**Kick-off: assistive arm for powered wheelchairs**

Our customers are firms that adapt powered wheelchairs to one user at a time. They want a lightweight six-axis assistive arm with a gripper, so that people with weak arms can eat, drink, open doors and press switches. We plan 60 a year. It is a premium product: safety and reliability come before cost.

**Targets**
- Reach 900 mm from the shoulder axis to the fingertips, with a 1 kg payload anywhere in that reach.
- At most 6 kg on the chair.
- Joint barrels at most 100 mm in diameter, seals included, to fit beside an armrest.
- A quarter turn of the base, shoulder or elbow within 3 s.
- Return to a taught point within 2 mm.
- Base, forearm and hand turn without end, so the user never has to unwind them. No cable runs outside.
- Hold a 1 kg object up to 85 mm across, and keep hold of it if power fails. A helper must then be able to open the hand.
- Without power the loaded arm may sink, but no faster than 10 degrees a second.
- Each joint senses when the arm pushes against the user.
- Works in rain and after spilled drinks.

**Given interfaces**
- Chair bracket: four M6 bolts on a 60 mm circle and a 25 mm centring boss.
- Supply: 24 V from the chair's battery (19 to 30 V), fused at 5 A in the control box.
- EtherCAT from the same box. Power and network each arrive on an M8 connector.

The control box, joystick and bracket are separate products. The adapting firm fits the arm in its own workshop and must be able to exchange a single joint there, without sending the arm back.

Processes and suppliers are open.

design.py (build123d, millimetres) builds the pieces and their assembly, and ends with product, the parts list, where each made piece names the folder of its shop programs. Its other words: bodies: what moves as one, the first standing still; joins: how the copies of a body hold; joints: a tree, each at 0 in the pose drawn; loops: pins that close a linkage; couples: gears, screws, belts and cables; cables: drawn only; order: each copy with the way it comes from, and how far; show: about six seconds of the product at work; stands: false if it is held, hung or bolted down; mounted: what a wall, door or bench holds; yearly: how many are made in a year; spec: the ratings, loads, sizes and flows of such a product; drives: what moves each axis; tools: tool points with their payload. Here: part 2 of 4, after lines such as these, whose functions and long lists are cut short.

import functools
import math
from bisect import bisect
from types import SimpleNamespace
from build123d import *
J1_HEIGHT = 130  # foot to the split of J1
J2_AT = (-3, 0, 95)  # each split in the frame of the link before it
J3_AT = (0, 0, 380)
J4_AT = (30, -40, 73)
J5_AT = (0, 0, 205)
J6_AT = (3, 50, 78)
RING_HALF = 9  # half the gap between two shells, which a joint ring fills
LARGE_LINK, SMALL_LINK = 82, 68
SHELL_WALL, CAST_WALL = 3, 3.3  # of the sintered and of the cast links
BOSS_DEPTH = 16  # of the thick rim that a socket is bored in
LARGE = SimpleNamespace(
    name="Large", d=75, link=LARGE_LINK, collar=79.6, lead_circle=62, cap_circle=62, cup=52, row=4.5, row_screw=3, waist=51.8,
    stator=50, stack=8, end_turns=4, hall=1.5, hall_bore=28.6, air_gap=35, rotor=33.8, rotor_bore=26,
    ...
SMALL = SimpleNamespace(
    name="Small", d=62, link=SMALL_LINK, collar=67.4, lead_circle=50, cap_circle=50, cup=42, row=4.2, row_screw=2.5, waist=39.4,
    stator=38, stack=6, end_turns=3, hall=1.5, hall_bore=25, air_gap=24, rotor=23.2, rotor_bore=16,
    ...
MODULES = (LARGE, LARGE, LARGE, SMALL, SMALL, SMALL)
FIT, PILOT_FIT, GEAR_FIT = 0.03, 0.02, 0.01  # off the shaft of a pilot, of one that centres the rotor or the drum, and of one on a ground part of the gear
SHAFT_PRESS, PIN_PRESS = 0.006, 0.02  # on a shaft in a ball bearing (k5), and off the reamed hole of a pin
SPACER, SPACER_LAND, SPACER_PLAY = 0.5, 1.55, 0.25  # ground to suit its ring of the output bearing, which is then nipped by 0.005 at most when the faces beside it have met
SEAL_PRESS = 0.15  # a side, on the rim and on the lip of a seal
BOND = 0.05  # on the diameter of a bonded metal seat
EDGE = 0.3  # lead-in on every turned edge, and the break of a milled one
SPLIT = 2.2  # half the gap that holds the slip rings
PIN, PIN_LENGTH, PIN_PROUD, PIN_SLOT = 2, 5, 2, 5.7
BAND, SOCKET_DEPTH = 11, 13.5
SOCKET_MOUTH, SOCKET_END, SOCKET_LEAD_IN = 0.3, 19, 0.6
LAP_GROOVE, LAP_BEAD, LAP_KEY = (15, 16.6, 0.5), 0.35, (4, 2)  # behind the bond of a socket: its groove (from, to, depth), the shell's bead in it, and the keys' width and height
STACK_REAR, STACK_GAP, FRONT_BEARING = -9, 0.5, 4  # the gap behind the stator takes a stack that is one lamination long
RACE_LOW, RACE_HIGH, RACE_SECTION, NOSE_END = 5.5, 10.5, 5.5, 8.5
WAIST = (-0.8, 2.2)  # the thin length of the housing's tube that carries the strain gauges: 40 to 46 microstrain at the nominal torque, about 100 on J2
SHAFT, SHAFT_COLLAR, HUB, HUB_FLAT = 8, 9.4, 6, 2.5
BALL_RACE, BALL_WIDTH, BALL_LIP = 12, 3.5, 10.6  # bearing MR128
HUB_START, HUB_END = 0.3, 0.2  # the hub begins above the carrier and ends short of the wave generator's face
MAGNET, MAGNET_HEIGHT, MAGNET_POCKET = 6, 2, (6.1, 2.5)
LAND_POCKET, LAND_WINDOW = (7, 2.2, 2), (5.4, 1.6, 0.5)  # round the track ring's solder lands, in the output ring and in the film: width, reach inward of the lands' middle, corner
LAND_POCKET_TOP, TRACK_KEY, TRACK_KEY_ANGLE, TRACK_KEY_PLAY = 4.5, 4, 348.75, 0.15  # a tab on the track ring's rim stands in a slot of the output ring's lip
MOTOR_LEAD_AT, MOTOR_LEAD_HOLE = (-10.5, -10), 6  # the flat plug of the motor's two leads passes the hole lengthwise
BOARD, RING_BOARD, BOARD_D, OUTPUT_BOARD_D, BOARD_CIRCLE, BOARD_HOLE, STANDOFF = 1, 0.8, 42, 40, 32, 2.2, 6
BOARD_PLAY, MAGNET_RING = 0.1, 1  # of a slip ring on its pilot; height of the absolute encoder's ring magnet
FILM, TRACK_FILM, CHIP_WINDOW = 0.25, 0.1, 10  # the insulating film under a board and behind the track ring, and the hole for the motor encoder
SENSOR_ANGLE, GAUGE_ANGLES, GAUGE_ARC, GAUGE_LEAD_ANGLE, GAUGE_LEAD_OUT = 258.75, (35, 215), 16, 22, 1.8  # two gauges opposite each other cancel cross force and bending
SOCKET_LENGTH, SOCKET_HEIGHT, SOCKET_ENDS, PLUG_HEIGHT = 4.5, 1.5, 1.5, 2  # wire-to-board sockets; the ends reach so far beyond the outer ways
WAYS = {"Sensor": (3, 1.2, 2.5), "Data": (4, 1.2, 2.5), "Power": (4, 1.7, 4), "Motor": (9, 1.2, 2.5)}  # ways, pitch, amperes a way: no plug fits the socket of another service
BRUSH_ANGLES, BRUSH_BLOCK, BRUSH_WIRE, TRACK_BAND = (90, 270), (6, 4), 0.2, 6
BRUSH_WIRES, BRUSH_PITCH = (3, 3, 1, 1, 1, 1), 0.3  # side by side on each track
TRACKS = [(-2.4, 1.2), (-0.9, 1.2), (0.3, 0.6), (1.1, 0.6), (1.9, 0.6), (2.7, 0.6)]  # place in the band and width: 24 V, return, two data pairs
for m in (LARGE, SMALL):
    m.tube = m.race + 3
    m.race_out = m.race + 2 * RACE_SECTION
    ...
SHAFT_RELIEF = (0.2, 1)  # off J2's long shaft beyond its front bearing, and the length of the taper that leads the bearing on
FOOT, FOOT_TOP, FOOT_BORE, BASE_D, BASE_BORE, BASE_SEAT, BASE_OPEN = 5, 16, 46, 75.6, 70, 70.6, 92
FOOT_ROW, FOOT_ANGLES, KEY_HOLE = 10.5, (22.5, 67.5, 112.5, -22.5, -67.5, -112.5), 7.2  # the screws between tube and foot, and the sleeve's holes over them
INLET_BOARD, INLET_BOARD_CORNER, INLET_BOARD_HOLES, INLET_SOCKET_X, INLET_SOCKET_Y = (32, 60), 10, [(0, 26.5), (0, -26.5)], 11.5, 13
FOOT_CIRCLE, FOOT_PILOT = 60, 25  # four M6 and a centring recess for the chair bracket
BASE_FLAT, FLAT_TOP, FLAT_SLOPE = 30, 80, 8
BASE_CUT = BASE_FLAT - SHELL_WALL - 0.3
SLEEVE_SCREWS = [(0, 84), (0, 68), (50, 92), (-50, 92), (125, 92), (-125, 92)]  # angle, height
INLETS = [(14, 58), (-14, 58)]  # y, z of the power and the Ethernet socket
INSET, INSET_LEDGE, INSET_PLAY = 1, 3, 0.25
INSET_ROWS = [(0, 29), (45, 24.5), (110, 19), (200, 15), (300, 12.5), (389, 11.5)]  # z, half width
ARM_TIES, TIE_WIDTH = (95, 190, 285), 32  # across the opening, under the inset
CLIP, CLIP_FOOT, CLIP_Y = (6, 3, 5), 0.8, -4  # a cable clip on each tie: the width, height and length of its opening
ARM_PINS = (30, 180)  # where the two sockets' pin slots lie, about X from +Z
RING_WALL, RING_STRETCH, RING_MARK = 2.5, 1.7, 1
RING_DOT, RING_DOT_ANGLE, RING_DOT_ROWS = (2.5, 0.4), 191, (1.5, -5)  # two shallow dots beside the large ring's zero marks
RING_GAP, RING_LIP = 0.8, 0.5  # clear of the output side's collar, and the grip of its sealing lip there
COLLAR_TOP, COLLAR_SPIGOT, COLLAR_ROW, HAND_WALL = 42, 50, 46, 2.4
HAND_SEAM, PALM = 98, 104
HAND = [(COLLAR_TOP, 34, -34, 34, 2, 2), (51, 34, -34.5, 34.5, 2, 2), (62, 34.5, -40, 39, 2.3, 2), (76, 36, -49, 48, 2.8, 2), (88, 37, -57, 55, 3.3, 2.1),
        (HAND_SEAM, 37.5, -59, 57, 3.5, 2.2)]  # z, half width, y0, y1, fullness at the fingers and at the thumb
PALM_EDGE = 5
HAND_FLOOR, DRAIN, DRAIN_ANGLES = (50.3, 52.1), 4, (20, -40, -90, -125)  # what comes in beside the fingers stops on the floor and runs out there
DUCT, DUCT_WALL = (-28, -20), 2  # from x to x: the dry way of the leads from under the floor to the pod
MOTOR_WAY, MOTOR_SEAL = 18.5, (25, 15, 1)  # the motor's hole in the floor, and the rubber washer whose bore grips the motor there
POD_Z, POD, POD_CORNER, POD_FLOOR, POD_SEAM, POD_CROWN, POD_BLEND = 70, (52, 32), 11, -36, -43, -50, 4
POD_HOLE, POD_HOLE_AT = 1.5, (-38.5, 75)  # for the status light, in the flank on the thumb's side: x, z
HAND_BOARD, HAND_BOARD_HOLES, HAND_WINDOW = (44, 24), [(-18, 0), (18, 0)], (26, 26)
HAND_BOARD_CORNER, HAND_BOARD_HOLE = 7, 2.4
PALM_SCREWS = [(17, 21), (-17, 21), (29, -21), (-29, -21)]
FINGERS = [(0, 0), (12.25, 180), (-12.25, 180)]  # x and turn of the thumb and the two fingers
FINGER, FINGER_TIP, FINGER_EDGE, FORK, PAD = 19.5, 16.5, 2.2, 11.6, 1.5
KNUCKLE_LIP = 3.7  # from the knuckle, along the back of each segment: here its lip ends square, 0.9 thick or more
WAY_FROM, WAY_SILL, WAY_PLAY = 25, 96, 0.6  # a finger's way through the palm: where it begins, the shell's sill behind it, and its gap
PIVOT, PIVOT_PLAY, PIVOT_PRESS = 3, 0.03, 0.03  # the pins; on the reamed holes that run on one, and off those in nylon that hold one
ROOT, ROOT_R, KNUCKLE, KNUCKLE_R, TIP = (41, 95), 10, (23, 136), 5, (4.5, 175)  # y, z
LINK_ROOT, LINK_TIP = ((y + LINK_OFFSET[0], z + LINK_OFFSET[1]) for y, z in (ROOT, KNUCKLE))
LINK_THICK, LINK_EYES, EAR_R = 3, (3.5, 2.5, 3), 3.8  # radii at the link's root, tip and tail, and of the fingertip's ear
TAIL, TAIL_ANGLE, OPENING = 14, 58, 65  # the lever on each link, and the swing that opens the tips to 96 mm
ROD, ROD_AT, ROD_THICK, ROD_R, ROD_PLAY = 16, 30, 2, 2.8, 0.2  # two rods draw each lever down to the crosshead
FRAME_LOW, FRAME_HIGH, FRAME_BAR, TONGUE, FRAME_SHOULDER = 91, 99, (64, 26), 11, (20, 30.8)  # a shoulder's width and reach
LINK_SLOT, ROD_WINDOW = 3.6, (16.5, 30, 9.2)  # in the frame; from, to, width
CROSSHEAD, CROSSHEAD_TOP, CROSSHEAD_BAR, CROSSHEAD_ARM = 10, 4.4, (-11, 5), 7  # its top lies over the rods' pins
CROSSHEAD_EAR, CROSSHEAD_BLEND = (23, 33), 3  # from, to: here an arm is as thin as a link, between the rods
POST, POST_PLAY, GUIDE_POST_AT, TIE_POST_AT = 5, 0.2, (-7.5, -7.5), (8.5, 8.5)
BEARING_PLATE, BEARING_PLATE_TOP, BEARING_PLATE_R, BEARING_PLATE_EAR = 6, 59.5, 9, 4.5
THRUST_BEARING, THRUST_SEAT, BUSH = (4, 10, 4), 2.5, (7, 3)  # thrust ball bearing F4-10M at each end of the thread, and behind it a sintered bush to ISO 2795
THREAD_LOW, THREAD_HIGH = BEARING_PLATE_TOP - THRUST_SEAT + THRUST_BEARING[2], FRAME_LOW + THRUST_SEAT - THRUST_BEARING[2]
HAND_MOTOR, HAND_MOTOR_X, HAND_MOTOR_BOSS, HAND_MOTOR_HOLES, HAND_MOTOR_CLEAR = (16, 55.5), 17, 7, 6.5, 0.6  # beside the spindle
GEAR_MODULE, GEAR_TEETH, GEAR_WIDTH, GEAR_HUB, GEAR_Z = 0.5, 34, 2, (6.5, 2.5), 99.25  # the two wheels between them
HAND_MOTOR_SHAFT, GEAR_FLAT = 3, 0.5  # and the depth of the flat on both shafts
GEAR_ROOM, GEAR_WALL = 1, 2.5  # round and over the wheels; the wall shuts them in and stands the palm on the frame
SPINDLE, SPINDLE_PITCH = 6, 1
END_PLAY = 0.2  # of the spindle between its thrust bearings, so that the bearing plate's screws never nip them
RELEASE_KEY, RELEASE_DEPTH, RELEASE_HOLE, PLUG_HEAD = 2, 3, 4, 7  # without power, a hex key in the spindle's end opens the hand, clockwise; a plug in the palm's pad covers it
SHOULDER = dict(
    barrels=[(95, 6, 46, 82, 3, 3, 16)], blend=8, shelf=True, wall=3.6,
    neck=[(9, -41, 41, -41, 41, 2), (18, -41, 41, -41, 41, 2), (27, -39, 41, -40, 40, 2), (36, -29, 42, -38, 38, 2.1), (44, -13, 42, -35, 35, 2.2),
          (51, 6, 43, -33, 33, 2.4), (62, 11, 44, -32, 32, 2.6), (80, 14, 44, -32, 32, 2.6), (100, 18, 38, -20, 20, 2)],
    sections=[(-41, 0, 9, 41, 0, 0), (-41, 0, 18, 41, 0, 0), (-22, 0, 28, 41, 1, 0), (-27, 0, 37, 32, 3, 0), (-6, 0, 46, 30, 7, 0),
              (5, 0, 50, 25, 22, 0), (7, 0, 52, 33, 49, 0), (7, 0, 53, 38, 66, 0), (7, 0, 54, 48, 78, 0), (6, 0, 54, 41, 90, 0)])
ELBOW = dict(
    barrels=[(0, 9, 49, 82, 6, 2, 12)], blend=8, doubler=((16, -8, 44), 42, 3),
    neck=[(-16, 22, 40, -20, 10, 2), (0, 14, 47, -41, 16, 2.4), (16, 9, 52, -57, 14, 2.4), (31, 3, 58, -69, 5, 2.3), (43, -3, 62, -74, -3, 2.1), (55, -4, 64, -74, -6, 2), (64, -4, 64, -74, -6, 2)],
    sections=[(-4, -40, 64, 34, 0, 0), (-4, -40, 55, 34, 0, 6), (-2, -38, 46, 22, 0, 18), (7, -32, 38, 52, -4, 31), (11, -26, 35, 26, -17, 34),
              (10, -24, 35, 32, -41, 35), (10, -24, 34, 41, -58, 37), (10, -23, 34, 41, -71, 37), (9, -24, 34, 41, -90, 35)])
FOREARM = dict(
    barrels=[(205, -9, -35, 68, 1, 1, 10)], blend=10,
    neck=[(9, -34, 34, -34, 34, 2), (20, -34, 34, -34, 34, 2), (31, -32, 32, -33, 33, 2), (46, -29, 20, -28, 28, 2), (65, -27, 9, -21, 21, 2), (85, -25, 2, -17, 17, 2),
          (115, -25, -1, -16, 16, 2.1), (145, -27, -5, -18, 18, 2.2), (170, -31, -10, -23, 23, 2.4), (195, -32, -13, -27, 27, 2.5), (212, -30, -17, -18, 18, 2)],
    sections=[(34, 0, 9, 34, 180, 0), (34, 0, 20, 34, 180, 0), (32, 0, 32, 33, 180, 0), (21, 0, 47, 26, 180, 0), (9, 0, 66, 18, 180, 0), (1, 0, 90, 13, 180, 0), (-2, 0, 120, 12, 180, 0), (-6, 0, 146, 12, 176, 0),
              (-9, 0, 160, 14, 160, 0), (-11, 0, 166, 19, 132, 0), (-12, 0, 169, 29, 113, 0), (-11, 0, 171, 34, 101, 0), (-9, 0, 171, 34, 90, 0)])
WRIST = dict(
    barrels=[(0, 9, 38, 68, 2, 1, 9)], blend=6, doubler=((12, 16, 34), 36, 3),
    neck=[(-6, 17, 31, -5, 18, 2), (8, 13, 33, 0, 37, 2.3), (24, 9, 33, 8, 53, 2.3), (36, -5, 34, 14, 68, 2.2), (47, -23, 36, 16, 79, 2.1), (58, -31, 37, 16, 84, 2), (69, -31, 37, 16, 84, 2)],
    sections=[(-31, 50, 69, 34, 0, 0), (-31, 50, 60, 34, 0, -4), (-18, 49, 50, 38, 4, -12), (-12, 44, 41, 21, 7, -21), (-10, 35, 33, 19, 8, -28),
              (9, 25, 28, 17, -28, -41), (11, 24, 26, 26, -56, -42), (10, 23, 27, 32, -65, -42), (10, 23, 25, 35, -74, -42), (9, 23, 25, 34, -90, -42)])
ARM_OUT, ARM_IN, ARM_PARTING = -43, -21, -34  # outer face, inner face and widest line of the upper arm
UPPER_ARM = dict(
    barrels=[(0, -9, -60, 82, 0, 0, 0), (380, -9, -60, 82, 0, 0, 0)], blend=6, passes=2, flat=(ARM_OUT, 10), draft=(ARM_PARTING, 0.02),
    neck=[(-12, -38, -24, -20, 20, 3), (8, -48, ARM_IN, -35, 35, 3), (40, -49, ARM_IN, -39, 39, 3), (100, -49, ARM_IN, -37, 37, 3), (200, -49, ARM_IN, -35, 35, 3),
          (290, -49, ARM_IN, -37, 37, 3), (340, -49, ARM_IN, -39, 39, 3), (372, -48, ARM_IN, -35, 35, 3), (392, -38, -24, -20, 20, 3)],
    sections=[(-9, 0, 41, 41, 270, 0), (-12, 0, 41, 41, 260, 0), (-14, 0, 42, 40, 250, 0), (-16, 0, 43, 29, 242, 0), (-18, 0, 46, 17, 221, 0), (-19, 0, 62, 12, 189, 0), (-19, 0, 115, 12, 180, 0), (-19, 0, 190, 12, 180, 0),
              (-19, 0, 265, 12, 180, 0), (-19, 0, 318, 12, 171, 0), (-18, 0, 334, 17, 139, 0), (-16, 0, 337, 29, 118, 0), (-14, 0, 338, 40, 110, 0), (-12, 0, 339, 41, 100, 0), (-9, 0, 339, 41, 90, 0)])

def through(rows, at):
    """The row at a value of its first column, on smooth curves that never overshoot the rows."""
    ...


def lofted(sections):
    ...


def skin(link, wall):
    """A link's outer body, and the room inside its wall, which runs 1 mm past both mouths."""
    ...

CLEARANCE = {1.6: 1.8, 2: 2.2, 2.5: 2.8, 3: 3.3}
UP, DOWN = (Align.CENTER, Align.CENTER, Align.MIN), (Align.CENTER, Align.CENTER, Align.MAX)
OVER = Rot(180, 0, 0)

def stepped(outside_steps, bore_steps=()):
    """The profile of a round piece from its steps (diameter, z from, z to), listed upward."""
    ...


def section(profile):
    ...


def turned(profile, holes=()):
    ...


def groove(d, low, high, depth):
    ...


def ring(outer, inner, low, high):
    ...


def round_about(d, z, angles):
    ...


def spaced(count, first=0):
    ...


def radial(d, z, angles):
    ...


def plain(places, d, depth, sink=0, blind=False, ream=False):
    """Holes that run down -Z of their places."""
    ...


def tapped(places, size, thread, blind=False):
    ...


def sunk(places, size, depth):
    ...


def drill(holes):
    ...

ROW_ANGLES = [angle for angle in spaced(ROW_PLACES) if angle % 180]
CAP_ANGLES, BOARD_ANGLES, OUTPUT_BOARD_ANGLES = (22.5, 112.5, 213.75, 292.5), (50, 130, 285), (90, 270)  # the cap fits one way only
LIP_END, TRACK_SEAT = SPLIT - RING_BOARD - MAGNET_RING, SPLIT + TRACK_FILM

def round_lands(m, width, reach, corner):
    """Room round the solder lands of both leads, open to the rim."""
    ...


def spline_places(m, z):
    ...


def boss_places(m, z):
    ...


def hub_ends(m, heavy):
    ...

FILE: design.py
def shaft_profile(m, heavy=False):
    rear, stack_front, (hub, top) = m.cap_inside - BALL_WIDTH, STACK_REAR + m.stack, hub_ends(m, heavy)
    front = [(SHAFT + SHAFT_PRESS, FRONT_BEARING, NOSE_END), (SHAFT - SHAFT_RELIEF[0], NOSE_END + SHAFT_RELIEF[1], hub)] if heavy else [(SHAFT + SHAFT_PRESS, FRONT_BEARING, hub)]
    return stepped([(SHAFT + SHAFT_PRESS, rear, m.cap_inside), (SHAFT_COLLAR, m.cap_inside, STACK_REAR), (m.rotor_bore - FIT, STACK_REAR, stack_front), (m.rotor_bore + 2, stack_front, stack_front + 1.2),
                    (SHAFT_COLLAR, stack_front + 1.2, FRONT_BEARING), *front, (HUB - GEAR_FIT, hub, top)])


def shaft_holes(m, heavy=False):
    return tapped([Pos(0, 0, hub_ends(m, heavy)[1])], 3, 6.6, blind=True)


def make_rotor_shaft(m, heavy=False):
    hub, top = hub_ends(m, heavy)
    with BuildPart() as shaft:
        revolve(section(shaft_profile(m, heavy)), Axis.Z)
        drill(shaft_holes(m, heavy) + plain([Pos(0, 0, m.cap_inside - BALL_WIDTH) * OVER], *MAGNET_POCKET))
        with Locations((HUB_FLAT, 0, hub)):
            Box(2, HUB, top - hub, align=(Align.MIN, Align.CENTER, Align.MIN), mode=Mode.SUBTRACT)
    return shaft.part


def make_circular_spline(m):
    return turned(stepped([(m.spline, m.carrier_top, m.spline_top)], [(m.pitch_d + 0.1, m.carrier_top, m.spline_top)]),
                  plain(spline_places(m, m.spline_top), 3.4, m.spline_width))


def make_flexspline(m):
    r, low, seat = m.pitch_d / 2, m.carrier_top + HUB_START, m.gear_face - m.boss_width
    return turned([(r - 0.9, low), (r, low), (r, seat + 0.1), (r - 0.8, seat + 0.9), (m.boss / 2, seat + 0.9), (m.boss / 2, m.gear_face),
                   (m.pilot / 2, m.gear_face), (m.pilot / 2, seat + EDGE), (m.pilot / 2 + EDGE, seat), (r - 0.9, seat)],
                  plain(boss_places(m, m.gear_face), m.boss_hole, m.boss_width))


def make_wave_generator(m):
    low = m.carrier_top + HUB_START
    with BuildPart() as generator:
        revolve(section(stepped([(m.pitch_d - 1.9, low, m.spline_top)], [(HUB, low, m.spline_top)])), Axis.Z)
        with Locations((HUB_FLAT + 0.02, 0, low)):
            Box(1, HUB - 1, m.spline_top - low, align=(Align.MIN, Align.CENTER, Align.MIN))
        with BuildSketch(Plane.XY.offset(m.spline_top)):  # the gap of its ball race
            Circle(m.pitch_d / 2 - 2)
            Circle(m.pitch_d / 2 - 4.5, mode=Mode.SUBTRACT)
        extrude(amount=-0.8, mode=Mode.SUBTRACT)
    return generator.part


def make_stator(m):
    return ring(m.stator, m.air_gap, STACK_REAR, STACK_REAR + m.stack)


def make_windings(m):
    """The end turns on one face of the stack."""
    slots = 18 if m is LARGE else 12
    with BuildPart() as windings:
        with BuildSketch():
            Circle(m.winding / 2)
            Circle(m.air_gap / 2 + 0.5, mode=Mode.SUBTRACT)
        extrude(amount=m.end_turns)
        with Locations((0, 0, m.end_turns)), PolarLocations((m.winding + m.air_gap) / 4, slots, 360 / slots * 0.3):
            Box(8, 0.8, m.end_turns, mode=Mode.SUBTRACT)
    return windings.part


def make_hall_board(m):
    with BuildPart() as board:
        with BuildSketch(Plane.XY.offset(STACK_REAR - m.end_turns)):
            Circle(m.winding / 2)
            Circle(m.hall_bore / 2, mode=Mode.SUBTRACT)
            Rectangle(m.stator, m.stator, align=(Align.CENTER, Align.MIN), mode=Mode.SUBTRACT)
        extrude(amount=-m.hall)
    return board.part


def make_rotor(m):
    return ring(m.rotor, m.rotor_bore, STACK_REAR, STACK_REAR + m.stack)


def make_seal(m):
    r, low = m.tube / 2, RACE_LOW - SPACER - 2.5
    lip, rim = r - SEAL_PRESS, r + 2 + SEAL_PRESS
    return turned([(lip, low + 0.3), (r + 0.6, low), (rim, low), (rim, low + 2.5), (r + 1.3, low + 2.5), (r + 1.3, low + 0.9), (r + 0.8, low + 0.9), (r + 0.3, low + 1.9), (lip, low + 1.7)])


def make_chip(length, width, height):
    with BuildPart() as chip:
        Box(length, width, height, align=UP)
        chamfer(chip.faces().sort_by(Axis.Z)[-1].edges(), min(0.2, height / 4))
    return chip.part


def make_gauge(m):
    with BuildPart() as gauge:
        with BuildSketch(Plane.XZ):
            with Locations((m.waist / 2 + 0.1, sum(WAIST) / 2)):
                Rectangle(0.2, 2.6)
        revolve(axis=Axis.Z, revolution_arc=GAUGE_ARC)
    return gauge.part


def make_brush_block():
    """Six ways of gold wire brushes in one block."""
    length, width = BRUSH_BLOCK
    with BuildPart() as block:
        Box(length, width, 1.6, align=UP)
        for (x, _), wires in zip(TRACKS, BRUSH_WIRES):
            with Locations((x, 0, 1.6)), GridLocations(BRUSH_PITCH, 0, wires, 1):
                Box(BRUSH_WIRE, width - 1, 2 * (SPLIT - RING_BOARD) - 1.6, align=UP)
    return block.part


def make_encoder_ring(m):
    """Magnetised across its diameter. Four Hall sensors on the brush ring give the joint's angle to 0.5 degrees, which tells the motor's turn of 3.6 (J2: 2.2); the motor's encoder gives the rest."""
    return ring(m.drum_flange - BOND, m.magnet_bore, LIP_END, LIP_END + MAGNET_RING)


def ring_board_sizes(m, tracks):
    """The track ring is centred by its rim in the output ring; the brush ring by its bore on the tube, and clocked by its leads in their slots."""
    return (m.drum_flange - BOARD_PLAY, m.tube + 0.6) if tracks else (m.d - 0.8, m.tube + BOARD_PLAY)


def ring_board_outline(m, tracks):
    """The track ring lies tracks down, so its y is the module's -y; the router leaves a relief on each side of its tab."""
    (outer, bore), tab = ring_board_sizes(m, tracks), TRACK_KEY - TRACK_KEY_PLAY
    with BuildSketch() as plan:
        Circle(outer / 2)
        if tracks:
            with Locations(Rot(0, 0, -TRACK_KEY_ANGLE)):
                Rectangle(m.d / 2 - 0.25, tab, align=(Align.MIN, Align.CENTER))
                with Locations((outer / 2 + 0.7, 0)), GridLocations(0, tab + 1, 1, 2):
                    SlotCenterToCenter(2, 1, mode=Mode.SUBTRACT)
        Circle(bore / 2, mode=Mode.SUBTRACT)
    return plan.sketch


def make_ring_board(m, tracks):
    with BuildPart() as board:
        extrude(ring_board_outline(m, tracks), amount=RING_BOARD)
    return board.part


def track_film_outline(m):
    """Adhesive on both sides; it lies between the track ring's back and the output ring, and overhangs the pockets there."""
    with BuildSketch() as film:
        add(ring_board_outline(m, True))
        add(round_lands(m, *LAND_WINDOW), mode=Mode.SUBTRACT)
    return film.sketch


def make_track_film(m):
    with BuildPart() as film:
        extrude(track_film_outline(m), amount=TRACK_FILM)
    return film.part


def board_holes(angles):
    """A board is turned over at the rear of a module, so its y is the module's -y."""
    return [(place.position.X, -place.position.Y) for place in round_about(BOARD_CIRCLE, 0, angles)]


def make_round_board(d, holes, lead_hole=False):
    with BuildPart() as board:
        Cylinder(d / 2, BOARD, align=UP)
        with Locations(*holes):
            Hole(BOARD_HOLE / 2)
        if lead_hole:
            with Locations((MOTOR_LEAD_AT[0], -MOTOR_LEAD_AT[1])):
                Hole(MOTOR_LEAD_HOLE / 2)
    return board.part


def film_outline(driver):
    """Keeps a board's underside off the aluminium, and passes its heat."""
    with BuildSketch() as film:
        Circle((BOARD_D if driver else OUTPUT_BOARD_D) / 2)
        with Locations(*board_holes(BOARD_ANGLES if driver else OUTPUT_BOARD_ANGLES)):
            Circle(CLEARANCE[2.5] / 2, mode=Mode.SUBTRACT)
        if driver:
            Circle(CHIP_WINDOW / 2, mode=Mode.SUBTRACT)
            with Locations((MOTOR_LEAD_AT[0], -MOTOR_LEAD_AT[1])):
                Circle(MOTOR_LEAD_HOLE / 2, mode=Mode.SUBTRACT)
    return film.sketch


def make_film(driver):
    with BuildPart() as film:
        extrude(film_outline(driver), amount=FILM)
    return film.part


def socket_size(kind):
    ways, pitch, _ = WAYS[kind]
    return SOCKET_LENGTH, (ways - 1) * pitch + 2 * SOCKET_ENDS, SOCKET_HEIGHT


def make_board_socket(kind):
    """The plug is pressed in from above, and its lead leaves toward +X."""
    length, width, height = socket_size(kind)
    with BuildPart() as socket:
        Box(length, width, height, align=UP)
        with Locations((0, 0, 0.3)):
            Box(length - 1, width - 1.2, height, align=UP, mode=Mode.SUBTRACT)
        with Locations((length / 2, 0, 0.15)):
            Box(1, 3, height, align=UP, mode=Mode.SUBTRACT)
        with Locations((0, width / 2 - 0.6, 0.3)):  # key
            Box(0.8, 0.8, height - 0.3, align=UP)
    return socket.part


def make_lead_plug(kind):
    length, width, _ = socket_size(kind)
    with BuildPart() as plug:
        with Locations((0, 0, 0.3)):
            Box(length - 1, width - 1.2 + PIN_PRESS, PLUG_HEIGHT - 0.3, align=UP)
            Box(length / 2, 2.8, PLUG_HEIGHT - 0.3, align=(Align.MIN, Align.CENTER, Align.MIN))
        with Locations((0, width / 2 - 0.6, 0)):
            Box(0.9, 0.9, 3, align=UP, mode=Mode.SUBTRACT)
    return plug.part


def make_driver_board():
    return make_round_board(BOARD_D, board_holes(BOARD_ANGLES), lead_hole=True)


def make_main_board():
    return make_round_board(BOARD_D, board_holes(BOARD_ANGLES))


def make_output_board():
    return make_round_board(OUTPUT_BOARD_D, board_holes(OUTPUT_BOARD_ANGLES))


# ---------------------------------------------------------------- sockets and joint rings
def socket_profile(m):
    return stepped([(m.collar, SOCKET_MOUTH, RING_HALF), (m.lap, RING_HALF, SOCKET_END)], [(m.d, SOCKET_MOUTH, SOCKET_DEPTH), (m.shoulder, SOCKET_DEPTH, SOCKET_END)])


def socket_holes(m, at=Location()):
    return sunk([at * place for place in radial(m.collar, m.row, ROW_ANGLES)], m.row_screw, (m.collar - m.d) / 2 + 0.3)


def pin_slot(m, at=Location()):
    with Locations(at * Pos((m.d + m.collar) / 4, 0, 0)):
        Box(6, PIN + 0.1, PIN_SLOT, align=UP, mode=Mode.SUBTRACT)


KEY_ANGLES = range(90, 271, 30)  # none on the side of the pin, where the neck opens, so that a socket goes in one way only


def make_socket(m):
    with BuildPart() as socket:
        revolve(section(socket_profile(m)), Axis.Z)
        groove(m.lap, *LAP_GROOVE)
        with Locations(*round_about(m.d, SOCKET_END - LAP_KEY[1], KEY_ANGLES)):
            Box(6, LAP_KEY[0] + 0.2, LAP_KEY[1], align=UP, mode=Mode.SUBTRACT)
        drill(socket_holes(m))
        pin_slot(m)
    return socket.part


def make_joint_ring(m):
    """A rubber band that grips the input side's collar. Its greased lip runs on the output side's, beyond the screws, and keeps rain and spills off the slip rings."""
    half, r, inner = RING_HALF - 0.2, m.link / 2 + RING_WALL, m.collar / 2
    top, clear = half - 0.2, inner + RING_GAP
    with BuildPart() as band:
        with BuildSketch(Plane.XZ) as profile:
            Polygon((inner - RING_STRETCH / 2, -half), (r, -half), (r, top), (inner - RING_LIP, top), (inner - RING_LIP, top - 0.4), (clear, top - 0.9), (clear, -0.3), (inner - RING_STRETCH / 2, -1), align=None)
            fillet(profile.vertices().group_by(Axis.X)[-1], 0.8)
        revolve(axis=Axis.Z)
        with Locations((-r, 0, -half), (-r, 0, top)):  # zero marks
            Box(2 * RING_MARK, RING_MARK, 2 * RING_MARK, mode=Mode.SUBTRACT)
        if m is LARGE:
            drill(plain([radial(2 * r, z, [RING_DOT_ANGLE])[0] for z in RING_DOT_ROWS], *RING_DOT))
    return band.part


# ---------------------------------------------------------------- links
def seat(origin, axis, pin):
    """A joint's split in a link's frame: Z toward the module's output end, X toward its pin."""
    return Plane(origin, x_dir=pin, z_dir=axis).location


def about_x(angle):
    return Vector(0, 0, 1).rotate(Axis.X, angle)


INPUT_SEATS = [seat((0, 0, J1_HEIGHT), (0, 0, 1), Vector(1, 0, 0).rotate(Axis.Z, 105)), seat(J2_AT, (-1, 0, 0), (0, 0, -1)), seat(J3_AT, (1, 0, 0), about_x(ARM_PINS[1])),
               seat(J4_AT, (0, 0, 1), (0, 1, 0)), seat(J5_AT, (1, 0, 0), (0, 0, -1)), seat(J6_AT, (0, 0, 1), (1, -1, 0))]
OUTPUT_SEATS = [seat((0, 0, 0), (0, 0, 1), (0, 1, 0)), seat((0, 0, 0), (-1, 0, 0), about_x(ARM_PINS[0])), seat((0, 0, 0), (1, 0, 0), about_x(30)),
                seat((0, 0, 0), (0, 0, 1), (-1, 0, 0)), seat((0, 0, 0), (1, 0, 0), about_x(-20)), seat((0, 0, 0), (0, 0, 1), (-1, 0, 0))]

CASTINGS = {"Shoulder housing": (SHOULDER, 0), "Upper arm": (UPPER_ARM, 1), "Forearm": (FOREARM, 3)}  # skin, and the joint before it


def lap_for(m, at, locked=True):
    """The room for a socket's lap, with a lead-in. locked: a bead snaps into its groove and keys stand in its slots, so that it holds even if the bond fails"""
    r, tip, (low, high, _) = m.lap / 2 + 0.1, m.lap / 2 - LAP_BEAD, LAP_GROOVE
    bead = [(r, low), (tip, low + 0.8), (tip, high - 0.1), (r, high - 0.1)] * locked
    profile = [(0, RING_HALF - 1), (r + 0.4, RING_HALF - 1), (r + 0.4, RING_HALF), (r, RING_HALF + 0.4), *bead, (r, SOCKET_END + 0.3), (r - 3, SOCKET_END + 3.3), (0, SOCKET_END + 3.3)]
    add(Solid.revolve(Face(Wire.make_polygon([(x, 0, z) for x, z in profile])), 360, Axis.Z).moved(at * Rot(0, 0, 22.5)), mode=Mode.SUBTRACT)
    if locked:
        with Locations(*[at * place for place in round_about(m.shoulder + 0.2, SOCKET_END - LAP_KEY[1] + 0.2, KEY_ANGLES)]):
            Box(r + 0.5 - m.shoulder / 2, LAP_KEY[0], LAP_KEY[1] + 1.5, align=(Align.MIN, Align.CENTER, Align.MIN))


def link_sockets(joint):
    """The module and the place of the two sockets of the link after a joint."""
    return [(MODULES[joint], OUTPUT_SEATS[joint]), (MODULES[joint + 1], INPUT_SEATS[joint + 1] * OVER)]


def make_sintered_housing(link, joint):
    outer, room = skin(link, SHELL_WALL)
    with BuildPart() as housing:
        add(outer)
        add(room, mode=Mode.SUBTRACT)
        for m, at in link_sockets(joint):
            lap_for(m, at)
    return housing.part


@functools.cache
def cast_skin(name):
    link = CASTINGS[name][0]
    return skin(link, link.get("wall", CAST_WALL))


def bore_sockets(name):
    for m, at in link_sockets(CASTINGS[name][1]):
        rim = [(m.collar, SOCKET_MOUTH, RING_HALF), (m.boss_rim, RING_HALF, BOSS_DEPTH)] if m.boss_rim < m.collar else [(m.collar, SOCKET_MOUTH, BOSS_DEPTH)]
        add(turned(stepped(rim, [(m.shoulder, SOCKET_MOUTH, BOSS_DEPTH)])).moved(at))
        add(turned([(0, 0), (m.d / 2 + SOCKET_LEAD_IN, 0), (m.d / 2, SOCKET_LEAD_IN), (m.d / 2, SOCKET_DEPTH), (0, SOCKET_DEPTH)]).moved(at), mode=Mode.SUBTRACT)
        drill(socket_holes(m, at))
        pin_slot(m, at)


def make_cast_housing(name):
    outer, room = cast_skin(name)
    with BuildPart() as housing:
        add(outer)
        add(room, mode=Mode.SUBTRACT)
        bore_sockets(name)
    return housing.part


def make_shoulder():
    return make_cast_housing("Shoulder housing")


def make_elbow():
    return make_sintered_housing(ELBOW, 2)


def make_forearm():
    return make_cast_housing("Forearm")


def make_wrist():
    return make_sintered_housing(WRIST, 4)


def inset_outline(less=0.0, rows=INSET_ROWS):
    """The long drop shape, drawn with y across and z up."""
    (low, wide), (high, narrow) = rows[0], rows[-1]
    with BuildSketch() as drop:
        with BuildLine():
            for side in (1, -1):
                Spline([(side * (half - less), z) for z, half in rows], tangents=[(0, 1), (0, 1)])
            ThreePointArc((wide - less, low), (0, low - wide + less), (less - wide, low))
            ThreePointArc((narrow - less, high), (0, high + narrow - less), (less - narrow, high))
        make_face()
    return drop.sketch


def arm_windows():
    with BuildSketch() as windows:
        add(inset_outline(INSET_LEDGE))
        with Locations(*[(0, z) for z in ARM_TIES]):
            Rectangle(LARGE_LINK, TIE_WIDTH, mode=Mode.SUBTRACT)
        fillet([corner for corner in windows.vertices() if any(abs(corner.Y - z) < TIE_WIDTH for z in ARM_TIES)], 5)
    return windows.sketch


def make_upper_arm():
    outer, room = cast_skin("Upper arm")
    face = Plane.YZ.offset(ARM_OUT - 1)
    with BuildPart() as arm:
        add(outer)
        add(room, mode=Mode.SUBTRACT)
        extrude(face * arm_windows(), amount=CAST_WALL + 3, mode=Mode.SUBTRACT)
        extrude(face * inset_outline(), amount=1 + INSET, mode=Mode.SUBTRACT)
        loft([face * inset_outline(-1 - EDGE), face.offset(1 + 2 * EDGE) * inset_outline(EDGE)], mode=Mode.SUBTRACT)  # the rebate's edge is broken round both bosses, where it is as high as the inset
        bore_sockets("Upper arm")
    return arm.part


def make_cable_clip():
    wide, high, length = CLIP
    with BuildPart() as clip:
        Box(2 * length, wide + 4, CLIP_FOOT, align=UP)
        Box(length, wide + 2, high + 2 * CLIP_FOOT, align=UP)
        with Locations((0, 0, CLIP_FOOT)):
            Box(length, wide, high, align=UP, mode=Mode.SUBTRACT)
            with Locations((0, wide / 2, 0)):
                Box(length, 2, high - 1, align=UP, mode=Mode.SUBTRACT)
    return clip.part


def make_inset():
    with BuildPart() as inset:
        extrude(inset_outline(INSET_PLAY), amount=INSET)
    return inset.part


BASE_SOCKET = INPUT_SEATS[0] * OVER


def base_body_profile():
    """A tube that stands on the foot and is bored as the socket of J1, so that the arm is carried in metal."""
    mouth, collar, lap, shoulder = (J1_HEIGHT - depth for depth in (SOCKET_MOUTH, RING_HALF, SOCKET_END, SOCKET_DEPTH))
    return stepped([(BASE_D, FOOT, lap), (LARGE.lap, lap, collar), (LARGE.collar, collar, mouth)], [(BASE_SEAT, FOOT, FOOT_TOP + 0.5), (BASE_BORE, FOOT_TOP + 0.5, shoulder), (LARGE.d, shoulder, mouth)])


def sleeve_screw_places(d):
    return [radial(d, z, [angle])[0] for angle, z in SLEEVE_SCREWS]


FOOT_SCREWS = radial(BASE_D - 0.4, FOOT_ROW, FOOT_ANGLES)


def base_body_holes():
    wall = (BASE_D - BASE_BORE) / 2 + 0.2
    return sunk(FOOT_SCREWS, 3, wall) + tapped(sleeve_screw_places(BASE_D), 3, wall) + socket_holes(LARGE, BASE_SOCKET)


def inlet_side(top):
    with Locations((-BASE_CUT, 0, FOOT)):
        Box(LARGE_LINK, LARGE_LINK, top - FOOT, align=(Align.MAX, Align.CENTER, Align.MIN), mode=Mode.SUBTRACT)


def make_base_body():
    with BuildPart() as body:
        revolve(section(base_body_profile()), Axis.Z)
        drill(base_body_holes())
        pin_slot(LARGE, BASE_SOCKET)
        inlet_side(BASE_OPEN)
    return body.part


def foot_profile():
    return stepped([(LARGE_LINK, 0, FOOT), (BASE_SEAT - FIT, FOOT, FOOT_TOP)], [(FOOT_PILOT, 0, FOOT), (FOOT_BORE, FOOT, FOOT_TOP)])


def foot_holes():
    return (tapped(round_about(FOOT_CIRCLE, FOOT_TOP, spaced(4, 45)), 6, FOOT_TOP) + tapped([Pos(x, y, FOOT_TOP) for x, y in INLET_BOARD_HOLES], 2, 5.8, blind=True)
            + tapped(radial(BASE_SEAT, FOOT_ROW, FOOT_ANGLES), 3, 6.6, blind=True))


def make_foot():
    with BuildPart() as foot:
        revolve(section(foot_profile()), Axis.Z)
        drill(foot_holes())
        inlet_side(FOOT_TOP)
    return foot.part


def make_oblong_board(size, corner, holes, hole):
    with BuildPart() as board:
        with BuildSketch():
            RectangleRounded(*size, corner)
            with Locations(*holes):
                Circle(hole / 2, mode=Mode.SUBTRACT)
        extrude(amount=BOARD)
    return board.part


def make_inlet_board():
    return make_oblong_board(INLET_BOARD, INLET_BOARD_CORNER, INLET_BOARD_HOLES, BOARD_HOLE)


INLET_PLACES = [Pos(-BASE_FLAT, y, z) * Rot(0, -90, 0) for y, z in INLETS]


def flat_side(x, top):
    with BuildSketch(Plane.XZ) as side:
        reach = LARGE_LINK / 2 + 2 - BASE_FLAT
        Polygon((-x - reach, 0), (-x, 0), (-x, top), (-x - reach, top + FLAT_SLOPE * reach / (reach - 2)), align=None)
        fillet(side.vertices().group_by(Axis.X)[-1].sort_by(Axis.Y)[-1], 5)
    return side.sketch


def make_base_sleeve():
    """A cover that carries nothing; it slides on from below."""
    r, top = LARGE_LINK / 2, J1_HEIGHT - RING_HALF
    with BuildPart() as room:
        Cylinder(r - SHELL_WALL, top + 1, align=UP)
        extrude(flat_side(BASE_FLAT - SHELL_WALL, FLAT_TOP + 1.5), amount=r, both=True, mode=Mode.SUBTRACT)
    with BuildPart() as sleeve:
        with Locations((0, 0, FOOT)):
            Cylinder(r, top - FOOT, align=UP)
        extrude(flat_side(BASE_FLAT, FLAT_TOP), amount=r, both=True, mode=Mode.SUBTRACT)
        add(room.part, mode=Mode.SUBTRACT)
        lap_for(LARGE, BASE_SOCKET, locked=False)
        drill(sunk(sleeve_screw_places(LARGE_LINK - 0.4), 3, SHELL_WALL) + plain(INLET_PLACES, 10.2, SHELL_WALL + 1) + plain(radial(LARGE_LINK, FOOT_ROW, FOOT_ANGLES), KEY_HOLE, SHELL_WALL + 1))
    return sleeve.part


# ---------------------------------------------------------------- gripper
def hand_section(z, half, y0, y1, fingers, thumb, less=0.0, count=48):
    points = []
    for k in range(count):
        c, s = math.cos(2 * math.pi * k / count), math.sin(2 * math.pi * k / count)
        n, reach = (thumb, y1) if s > 0 else (fingers, -y0)
        scale_by = (abs(c) ** n + abs(s) ** n) ** (-1 / n)
        points.append(Vector((half - less) * c * scale_by, (reach - less) * s * scale_by, z))
    return points


def hand_body(wall=0.0):
    heights = [COLLAR_TOP + (HAND_SEAM - COLLAR_TOP) * k / 12 for k in range(13)]
    lean = lambda z: 1 + 0.25 * math.sin(math.pi * (z - COLLAR_TOP) / (HAND_SEAM - COLLAR_TOP))
    past = lambda z: bool(wall) * ((z == HAND_SEAM) - (z == COLLAR_TOP))
    return lofted([hand_section(z + past(z), *through(HAND, z), less=wall * lean(z)) for z in heights])


def palm_body(wall=0.0):
    rise, edge = PALM - wall - HAND_SEAM, PALM_EDGE - wall
    turns = [math.radians(angle) for angle in (0, 14, 28, 42, 56, 70, 84)]
    return lofted([hand_section(HAND_SEAM + rise * math.sin(turn) / math.sin(turns[-1]) - bool(wall) * (not turn), *HAND[-1][1:], less=wall + edge * (1 - math.cos(turn))) for turn in turns])


FINGER_PLACES = [Pos(x, 0, 0) * Rot(0, 0, turn) for x, turn in FINGERS]
COLLAR_SCREWS = radial(SMALL_LINK - 0.4, COLLAR_ROW, spaced(8))
COLLAR_INSERTS = radial(SMALL_LINK - 2 * SHELL_WALL - 0.2, COLLAR_ROW, spaced(8))
POD_PLANE = Plane((0, 0, POD_Z), x_dir=(0, -1, 0), z_dir=(-1, 0, 0))
POD_WALL, CATCH, CATCH_ROOT, CATCH_AT = 2, (16, 0.7), 4.5, 3.3  # width and barb; its root lies above the seam, its groove below
HATCH_LIP, HATCH_PLAY = (1.2, 3), 0.2  # the lip that locates the hatch inside the pod's wall


def make_collar():
    spigot = SMALL_LINK - 2 * SHELL_WALL - 0.2
    with BuildPart() as collar:
        revolve(section(stepped([(SMALL_LINK, RING_HALF, COLLAR_TOP - 0.2), (spigot, COLLAR_TOP - 0.2, COLLAR_SPIGOT)],
                                [(SMALL_LINK - 2 * SHELL_WALL, RING_HALF, COLLAR_TOP - 2), (spigot - 7.6, COLLAR_TOP - 2, COLLAR_SPIGOT)])), Axis.Z)
        lap_for(SMALL, OUTPUT_SEATS[5])
        drill(plain(COLLAR_INSERTS, 3.5, 5))
    return collar.part


def swung(spot, about, angle):
    """A point of a finger, turned outward."""
    turned_by = Vector(spot[0] - about[0], spot[1] - about[1]).rotate(Axis.Z, -angle)
    return about[0] + turned_by.X, about[1] + turned_by.Y


def cut_finger_ways(rest):
    """The room that the fingers' roots sweep, and the rest of their way."""
    with BuildSketch(Plane.YZ) as way:
        add(hull(ROOT, ROOT_R + WAY_PLAY, swung(KNUCKLE, ROOT, OPENING), KNUCKLE_R + WAY_PLAY))
        with Locations((WAY_FROM, rest)):
            Rectangle(ROOT[0], PALM, align=(Align.MIN, Align.MIN))
    add([extrude(place * way.sketch, amount=FINGER / 2 + WAY_PLAY, both=True, mode=Mode.PRIVATE) for place in FINGER_PLACES], mode=Mode.SUBTRACT)


def screw_ribs(width):
    """From each screw of the palm out to the wall; those of shell and palm hold the frame between them"""
    with BuildSketch() as ribs:
        with Locations(*[(x + math.copysign(12, x), y) for x, y in PALM_SCREWS]):
            SlotCenterToCenter(24, width)
    return ribs.sketch


def make_hand_shell():
    """Its floor parts the wet room of the fingers' drive from the dry one of the wrist, the motor's terminals and the pod."""
    (floor, floor_top), wide, window_top = HAND_FLOOR, HAND_WINDOW[0], POD_Z + HAND_WINDOW[1] / 2
    from_corner = (Align.MAX, Align.CENTER, Align.MIN)
    with BuildPart() as room:
        add(hand_body(HAND_WALL))
        extrude(Pos(0, 0, FRAME_LOW) * screw_ribs(8), amount=-11, mode=Mode.SUBTRACT)
        with BuildSketch(POD_PLANE.offset(-DUCT[0])):  # behind the floor of the pod
            RectangleRounded(*POD, POD_CORNER)
        extrude(amount=12, mode=Mode.SUBTRACT)
        with Locations((0, 0, floor_top)):
            Cylinder(SMALL_LINK, floor_top, align=DOWN, mode=Mode.SUBTRACT)
        with Locations((DUCT[1] + DUCT_WALL, 0, floor)):
            Box(20, wide + 2 * DUCT_WALL, POD_Z + POD[1] / 2 - floor, align=from_corner, mode=Mode.SUBTRACT)
    with BuildPart() as shell:
        add(hand_body())
        with BuildSketch(POD_PLANE.offset(20)):
            RectangleRounded(*POD, POD_CORNER)
        extrude(amount=-POD_SEAM - 20)
        fillet([edge for edge in shell.edges(Select.NEW) if POD_SEAM + 1 < edge.center().X < -20], POD_BLEND)
        add(room.part, mode=Mode.SUBTRACT)
        with Locations((0, 0, floor)):
            Cylinder(SMALL_LINK / 2 - SHELL_WALL + 0.1, floor, align=DOWN, mode=Mode.SUBTRACT)
        with BuildSketch(POD_PLANE.offset(-POD_FLOOR)):
            RectangleRounded(POD[0] - 2 * POD_WALL, POD[1] - 2 * POD_WALL, POD_CORNER - POD_WALL)
        extrude(amount=10, mode=Mode.SUBTRACT)
        with Locations(POD_PLANE.offset(-POD_SEAM - CATCH_AT - 1.2)):  # grooves for the hatch's catches
            Box(CATCH[0] + 1, POD[1] - 2 * POD_WALL + 2 * CATCH[1] + 0.4, 2.4, mode=Mode.SUBTRACT)
        with Locations(POD_PLANE.offset(-DUCT[1])):  # window for the sockets
            Box(*HAND_WINDOW, DUCT[1] - POD_SEAM, align=UP, mode=Mode.SUBTRACT)
        with Locations((DUCT[1], 0, COLLAR_SPIGOT)):
            Box(DUCT[1] - DUCT[0], wide, window_top - COLLAR_SPIGOT, align=from_corner, mode=Mode.SUBTRACT)
        cut_finger_ways(WAY_SILL)
        drill(plain([POD_PLANE.location * Pos(x, y, -POD_FLOOR) for x, y in HAND_BOARD_HOLES], 1.7, 6.5)
              + plain([Pos(POD_HOLE_AT[0], POD[0] / 2 + POD_BLEND, POD_HOLE_AT[1]) * Rot(-90, 0, 0)], POD_HOLE, POD_BLEND + POD_WALL + 1)
              + plain([Pos(HAND_MOTOR_X, 0, floor_top)], MOTOR_WAY, floor_top - COLLAR_SPIGOT) + plain(radial(SMALL_LINK + 10, floor_top + DRAIN / 2 - 0.2, DRAIN_ANGLES), DRAIN, 9)
              + sunk(COLLAR_SCREWS, 2.5, 4) + plain([Pos(x, y, FRAME_LOW) for x, y in PALM_SCREWS], 4, 8))
    return shell.part


def motor_seal_outline():
    with BuildSketch() as plan:
        Circle(MOTOR_SEAL[0] / 2)
        Circle(MOTOR_SEAL[1] / 2, mode=Mode.SUBTRACT)
    return plan.sketch


def make_motor_seal():
    with BuildPart() as seal:
        extrude(motor_seal_outline(), amount=MOTOR_SEAL[2])
    return seal.part


PALM_SEAT = 101.5


def make_palm():
    gear_case = GEAR_MODULE * (GEAR_TEETH + 2) + 2 * GEAR_ROOM
    between_gears = (HAND_MOTOR_X / 2, 0)
    with BuildPart() as room:
        add(palm_body(HAND_WALL))
        with BuildSketch(Plane.XY.offset(FRAME_HIGH)):
            add(screw_ribs(9))
            with Locations(between_gears):
                SlotCenterToCenter(HAND_MOTOR_X, gear_case + 2 * GEAR_WALL)
        extrude(amount=PALM - FRAME_HIGH, mode=Mode.SUBTRACT)
    with BuildPart() as palm:
        add(palm_body())
        add(room.part, mode=Mode.SUBTRACT)
        with BuildSketch(Plane.XY.offset(FRAME_HIGH)), Locations(between_gears):
            SlotCenterToCenter(HAND_MOTOR_X, gear_case)
        extrude(amount=GEAR_Z + GEAR_WIDTH + GEAR_ROOM - FRAME_HIGH, mode=Mode.SUBTRACT)
        cut_finger_ways(WAY_SILL)
        drill(plain([Pos(0, 0, PALM)], RELEASE_HOLE, PALM - FRAME_HIGH))
        with Locations(*[(x, y, PALM) for x, y in PALM_SCREWS]):
            CounterBoreHole(1.7, 3.2, PALM - PALM_SEAT, PALM - FRAME_HIGH)
    return palm.part


def make_release_plug():
    return turned(stepped([(RELEASE_HOLE + 0.3, -2, 0), (PLUG_HEAD, 0, PAD)]))


def make_hatch():
    rise = POD_SEAM - POD_CROWN
    with BuildPart() as hatch:
        with BuildSketch():
            RectangleRounded(*POD, POD_CORNER)
        extrude(amount=rise)
        with BuildSketch(Plane.XZ):  # the crown
            with BuildLine():
                ThreePointArc((-POD[0] / 2 - 1, rise - 4.5), (0, rise - 0.1), (POD[0] / 2 + 1, rise - 4.5))
                Polyline((POD[0] / 2 + 1, rise - 4.5), (POD[0] / 2 + 1, rise + 1), (-POD[0] / 2 - 1, rise + 1), (-POD[0] / 2 - 1, rise - 4.5))
            make_face()
        extrude(amount=POD[1], both=True, mode=Mode.SUBTRACT)
        fillet(hatch.faces().sort_by(Axis.Z)[-1].edges(), 2.2)
        chamfer(hatch.faces().sort_by(Axis.Z)[0].edges(), 0.3)
        with BuildSketch():
            RectangleRounded(POD[0] - 14, POD[1] - 9, 4)
        extrude(amount=2.5, mode=Mode.SUBTRACT)
        with BuildSketch():
            for less, mode in ((POD_WALL + HATCH_PLAY, Mode.ADD), (POD_WALL + HATCH_PLAY + HATCH_LIP[0], Mode.SUBTRACT)):
                RectangleRounded(POD[0] - 2 * less, POD[1] - 2 * less, POD_CORNER - less, mode=mode)
            Rectangle(CATCH[0] + 2, POD[1], mode=Mode.SUBTRACT)
        extrude(amount=-HATCH_LIP[1])
        wall = POD[1] / 2 - POD_WALL
        Box(CATCH[0] + 2, 2 * wall + 0.8, CATCH_ROOT, align=UP, mode=Mode.SUBTRACT)
        with BuildSketch(Plane.YZ):  # two long catches with barbs of 53 degrees, which let go at a pull of about 40 N
            Polygon((wall - 1.1, CATCH_ROOT), (wall - 1.1, -CATCH_AT - 2.4), (wall - 0.3, -CATCH_AT - 2.4), (wall + CATCH[1], -CATCH_AT - 0.8), (wall + CATCH[1], -CATCH_AT - 0.53),
                    (wall - 0.1, -CATCH_AT + 0.07), (wall - 0.1, CATCH_ROOT), align=None)
            mirror(about=Plane.YZ)
        extrude(amount=CATCH[0] / 2, both=True)
    return hatch.part


def make_hand_board():
    return make_oblong_board(HAND_BOARD, HAND_BOARD_CORNER, HAND_BOARD_HOLES, HAND_BOARD_HOLE)


def frame_outline():
    """A tongue for each finger, on shoulders that bridge the window in which its lever and rods rise."""
    (start, end, width), (shoulder, reach) = ROD_WINDOW, FRAME_SHOULDER
    outward = (Align.CENTER, Align.MIN)
    with BuildSketch() as plan:
        Rectangle(*FRAME_BAR)
        Rectangle(2 * PALM_SCREWS[0][0] + 14, WAY_FROM, align=outward)
        Rectangle(FRAME_BAR[0], WAY_FROM, align=(Align.CENTER, Align.MAX))
        Rectangle(2 * FINGERS[1][0], reach, align=(Align.CENTER, Align.MAX))
        with Locations(*FINGER_PLACES):
            Rectangle(shoulder, reach, align=outward)
            Rectangle(TONGUE, ROOT[0] + 4, align=outward)
        fillet(plan.vertices(), 2.1)
        with Locations(*[place * Pos(0, start) for place in FINGER_PLACES]):
            RectangleRounded(width, end - start, 2, align=outward, mode=Mode.SUBTRACT)
    return plan.sketch


POSTS = (GUIDE_POST_AT, TIE_POST_AT)
MOTOR_SCREWS = [Pos(HAND_MOTOR_X, y, FRAME_HIGH) for y in (HAND_MOTOR_HOLES, -HAND_MOTOR_HOLES)]
THRUST_BORE = THRUST_BEARING[1] + 0.1  # the washer centres itself on its balls


def side_holes(spot, d, width):
    """One through each finger's tongue or ear, from the outer side."""
    return plain([Pos(x + math.copysign(width / 2, x), math.cos(math.radians(turn)) * spot[0], spot[1]) * Rot(0, math.copysign(90, x), 0) for x, turn in FINGERS], d, width, ream=True)


def frame_holes():
    thick = FRAME_HIGH - FRAME_LOW
    return (plain([Pos(x, y, FRAME_HIGH) for x, y in PALM_SCREWS], CLEARANCE[3], thick) + sunk([Pos(*spot, FRAME_HIGH) for spot in POSTS], 3, thick) + sunk(MOTOR_SCREWS, 2, thick)
            + plain([Pos(0, 0, FRAME_HIGH)], BUSH[0] - PIN_PRESS, thick, ream=True) + plain([Pos(HAND_MOTOR_X, 0, FRAME_HIGH)], HAND_MOTOR_BOSS, thick, ream=True)
            + side_holes(ROOT, PIVOT - PIN_PRESS, TONGUE) + side_holes(LINK_ROOT, PIVOT - PIN_PRESS, TONGUE))


def make_hand_frame():
    with BuildPart() as frame:
        extrude(Pos(0, 0, FRAME_LOW) * frame_outline(), amount=FRAME_HIGH - FRAME_LOW)
        with Locations(*[place * Pos(0, ROOT[0], FRAME_LOW) for place in FINGER_PLACES]):
            Box(LINK_SLOT, 2 * (ROOT[0] - ROD_WINDOW[1] + 1), FRAME_HIGH - FRAME_LOW, align=UP, mode=Mode.SUBTRACT)
        with Locations((0, 0, FRAME_LOW)):
            Cylinder(THRUST_BORE / 2, THRUST_SEAT, align=UP, mode=Mode.SUBTRACT)
        drill(frame_holes())
    return frame.part


def clear_of_motor():
    with Locations((HAND_MOTOR_X, 0)):
        Circle(HAND_MOTOR[0] / 2 + HAND_MOTOR_CLEAR, mode=Mode.SUBTRACT)


def crosshead_outline():
    (low, high), wide = CROSSHEAD_BAR, FINGERS[1][0] + CROSSHEAD_ARM / 2
    with BuildSketch() as plan:
        Polygon((-wide, low), (wide, low), (wide, high), (-CROSSHEAD_ARM - 1.5, high), (-wide, low / 2), align=None)
        for place, root in zip(FINGER_PLACES, (high, -low, -low)):
            with Locations(place * Pos(0, root)):
                Rectangle(CROSSHEAD_ARM, CROSSHEAD_EAR[1] - root, align=(Align.CENTER, Align.MIN))
        clear_of_motor()
        fillet([corner for corner in plan.vertices() if abs(corner.Y) < CROSSHEAD_EAR[0]], 1.2)
    return plan.sketch


def crosshead_holes():
    """The spindle guides it; the post, in a wide hole and greased like the thread, only keeps it from turning."""
    return (tapped([Pos(0, 0, CROSSHEAD_TOP)], SPINDLE, CROSSHEAD) + plain([Pos(*GUIDE_POST_AT, CROSSHEAD_TOP)], POST + POST_PLAY, CROSSHEAD)
            + side_holes((ROD_AT, 0), PIVOT + PIVOT_PLAY, CROSSHEAD_ARM))


def beside_ears():
    """On both sides of each ear, the middle of the blend at its root."""
    return [place * Pos(side * (LINK_THICK / 2 + CROSSHEAD_BLEND), CROSSHEAD_EAR[0]) for place in FINGER_PLACES for side in (1, -1)]


def make_crosshead():
    length = CROSSHEAD_EAR[1] - CROSSHEAD_EAR[0]
    with BuildPart() as crosshead:
        with BuildSketch(Plane.XY.offset(CROSSHEAD_TOP)):
            add(crosshead_outline())
            with Locations(*[place * Pos(0, length / 2) for place in beside_ears()]):
                SlotCenterToCenter(length, 2 * CROSSHEAD_BLEND, rotation=90, mode=Mode.SUBTRACT)
        extrude(amount=-CROSSHEAD)
        drill(crosshead_holes())
    return crosshead.part


POST_LENGTH = FRAME_LOW - BEARING_PLATE_TOP


def post_profile():
    return stepped([(POST - 0.05, 0, POST_LENGTH)])


def post_holes():
    return tapped([Pos(0, 0, POST_LENGTH), OVER], 3, 6, blind=True)


def make_post():
    return turned(post_profile(), post_holes())


def bearing_plate_outline():
    with BuildSketch() as plan:
        for spot in POSTS:
            add(hull((0, 0), BEARING_PLATE_R, spot, BEARING_PLATE_EAR))
        clear_of_motor()
    return plan.sketch


def bearing_plate_holes():
    return plain([Pos(0, 0, 0)], BUSH[0] - PIN_PRESS, BEARING_PLATE, ream=True) + sunk([Pos(*spot, -BEARING_PLATE) * OVER for spot in POSTS], 3, BEARING_PLATE)


def make_bearing_plate():
    with BuildPart() as plate:
        extrude(bearing_plate_outline(), amount=-BEARING_PLATE)
        Cylinder(THRUST_BORE / 2, THRUST_SEAT, align=DOWN, mode=Mode.SUBTRACT)
        drill(bearing_plate_holes())
    return plate.part

def make_thrust_washer(on_shaft):
    """One washer of a thrust ball bearing, with its half of the balls"""
    bore, outer, height = THRUST_BEARING
    balls, middle, washer = outer - 1.4, height / 2, 0.3 * height
    if on_shaft:
        return turned(stepped([(outer - 0.2, 0, washer), (balls, washer, middle)], [(bore, 0, washer), (bore + 1.4, washer, middle)]))
    return turned(stepped([(balls, middle + 0.02, height - washer), (outer, height - washer, height)], [(bore + 1.4, middle + 0.02, height - washer), (bore + 0.2, height - washer, height)]))


def make_bush():
    return ring(BUSH[0], THRUST_BEARING[0], 0, BUSH[1])


def make_hand_motor():
    """Gearhead, motor and encoder, one behind the other."""
    d, length = HAND_MOTOR
    return turned(stepped([(d - 0.4, -length, -22.5), (d, -22.5, 0), (HAND_MOTOR_BOSS - 0.02, 0, 1)], [(0, -length, -6), (HAND_MOTOR_SHAFT + 0.06, -6, 1)]),
                  plain([Pos(0, y, 0) for y in (HAND_MOTOR_HOLES, -HAND_MOTOR_HOLES)], 2, 4))


def gear_flat(d, z):
    with Locations((d / 2 - GEAR_FLAT, 0, z)):
        Box(2, 2 * d, 10, align=(Align.MIN, Align.CENTER, Align.MIN), mode=Mode.SUBTRACT)


def make_hand_motor_shaft():
    with BuildPart() as shaft:
        revolve(section(stepped([(HAND_MOTOR_SHAFT - 0.02, -5.9, 10)])), Axis.Z)
        gear_flat(HAND_MOTOR_SHAFT, 3)
    return shaft.part


def make_spur_gear(bore):
    """Involute teeth of 20 degrees, with 0.04 of backlash a pair."""
    pitch = GEAR_MODULE * GEAR_TEETH / 2
    base, root, tip = pitch * math.cos(math.radians(20)), pitch - 1.25 * GEAR_MODULE, pitch + GEAR_MODULE
    involute = lambda r: math.tan(math.acos(base / r)) - math.acos(base / r)
    half = lambda r: (math.pi * GEAR_MODULE / 4 - 0.01) / pitch + involute(pitch) - involute(max(r, base))
    spot = lambda r, side: (r * math.cos(half(r)), side * r * math.sin(half(r)))
    with BuildSketch() as tooth:
        with BuildLine():
            for side in (1, -1):
                ThreePointArc(spot(base, side), spot(pitch, side), spot(tip, side))
            Polyline(spot(base, 1), spot(root - 0.2, 1), spot(root - 0.2, -1), spot(base, -1))
            Line(spot(tip, 1), spot(tip, -1))
        make_face()
    with BuildPart() as gear:
        with BuildSketch():
            Circle(root)
            with PolarLocations(0, GEAR_TEETH):
                add(tooth.sketch)
        extrude(amount=GEAR_WIDTH)
        Cylinder(GEAR_HUB[0] / 2, GEAR_HUB[1], align=DOWN)
        with BuildSketch():
            Circle(bore / 2)
            with Locations((bore / 2 - GEAR_FLAT + 0.02, 0)):
                Rectangle(2, bore, align=(Align.MIN, Align.CENTER), mode=Mode.SUBTRACT)
        extrude(amount=GEAR_HUB[1], both=True, mode=Mode.SUBTRACT)
    return gear.part


THREAD_LENGTH, SPINDLE_END, SPINDLE_FLAT_FROM = (z - THREAD_LOW for z in (THREAD_HIGH - END_PLAY, GEAR_Z + GEAR_WIDTH, GEAR_Z - GEAR_HUB[1]))
JOURNAL, RELEASE_PILOT = THRUST_BEARING[0], (RELEASE_KEY + 0.05, RELEASE_DEPTH + 1)


def spindle_profile():
    return stepped([(JOURNAL - FIT, -THRUST_BEARING[2] - BUSH[1], 0), (SPINDLE, 0, THREAD_LENGTH), (JOURNAL - FIT, THREAD_LENGTH, SPINDLE_END)])


def make_spindle():
    with BuildPart() as spindle:
        revolve(section(spindle_profile()), Axis.Z)
        gear_flat(JOURNAL, SPINDLE_FLAT_FROM)
        drill(plain([Pos(0, 0, SPINDLE_END)], *RELEASE_PILOT))
        with BuildSketch(Plane.XY.offset(SPINDLE_END)):
            RegularPolygon(RELEASE_PILOT[0] / 2, 6, major_radius=False, rotation=30)
        extrude(amount=-RELEASE_DEPTH, mode=Mode.SUBTRACT)
    return spindle.part


def hull(a, ra, b, rb):
    """Two discs and the straight flanks between them."""
    heading, spread = math.atan2(b[1] - a[1], b[0] - a[0]), math.acos((ra - rb) / math.dist(a, b))
    rim = lambda spot, r, side: (spot[0] + r * math.cos(heading + side * spread), spot[1] + r * math.sin(heading + side * spread))
    with BuildSketch() as shape:
        Polygon(rim(a, ra, -1), rim(b, rb, -1), rim(b, rb, 1), rim(a, ra, 1), align=None)
        for spot, r in ((a, ra), (b, rb)):
            with Locations(spot):
                Circle(r)
    return shape.sketch


def cross_holes(spot, d, width=FINGER):
    return plain([Pos(width / 2, *spot) * Rot(0, 90, 0)], d, width, ream=True)


def proximal_holes():
    return cross_holes(ROOT, PIVOT + PIVOT_PLAY) + cross_holes(KNUCKLE, PIVOT + PIVOT_PLAY)


def distal_holes():
    return cross_holes(KNUCKLE, PIVOT - PIVOT_PRESS, TONGUE) + cross_holes(LINK_TIP, PIVOT - PIVOT_PRESS, TONGUE)


def before_lip(back):
    """What would be a feather edge, where a segment's back runs out over the knuckle; back: the way that it faces."""
    with BuildSketch() as feather:
        with Locations(Pos(KNUCKLE) * Rot(0, 0, math.degrees(math.atan2(back.Z, back.Y)))):
            Rectangle(KNUCKLE_R + 1, 2 * KNUCKLE_LIP, align=(Align.MIN, Align.CENTER))
    return feather.sketch
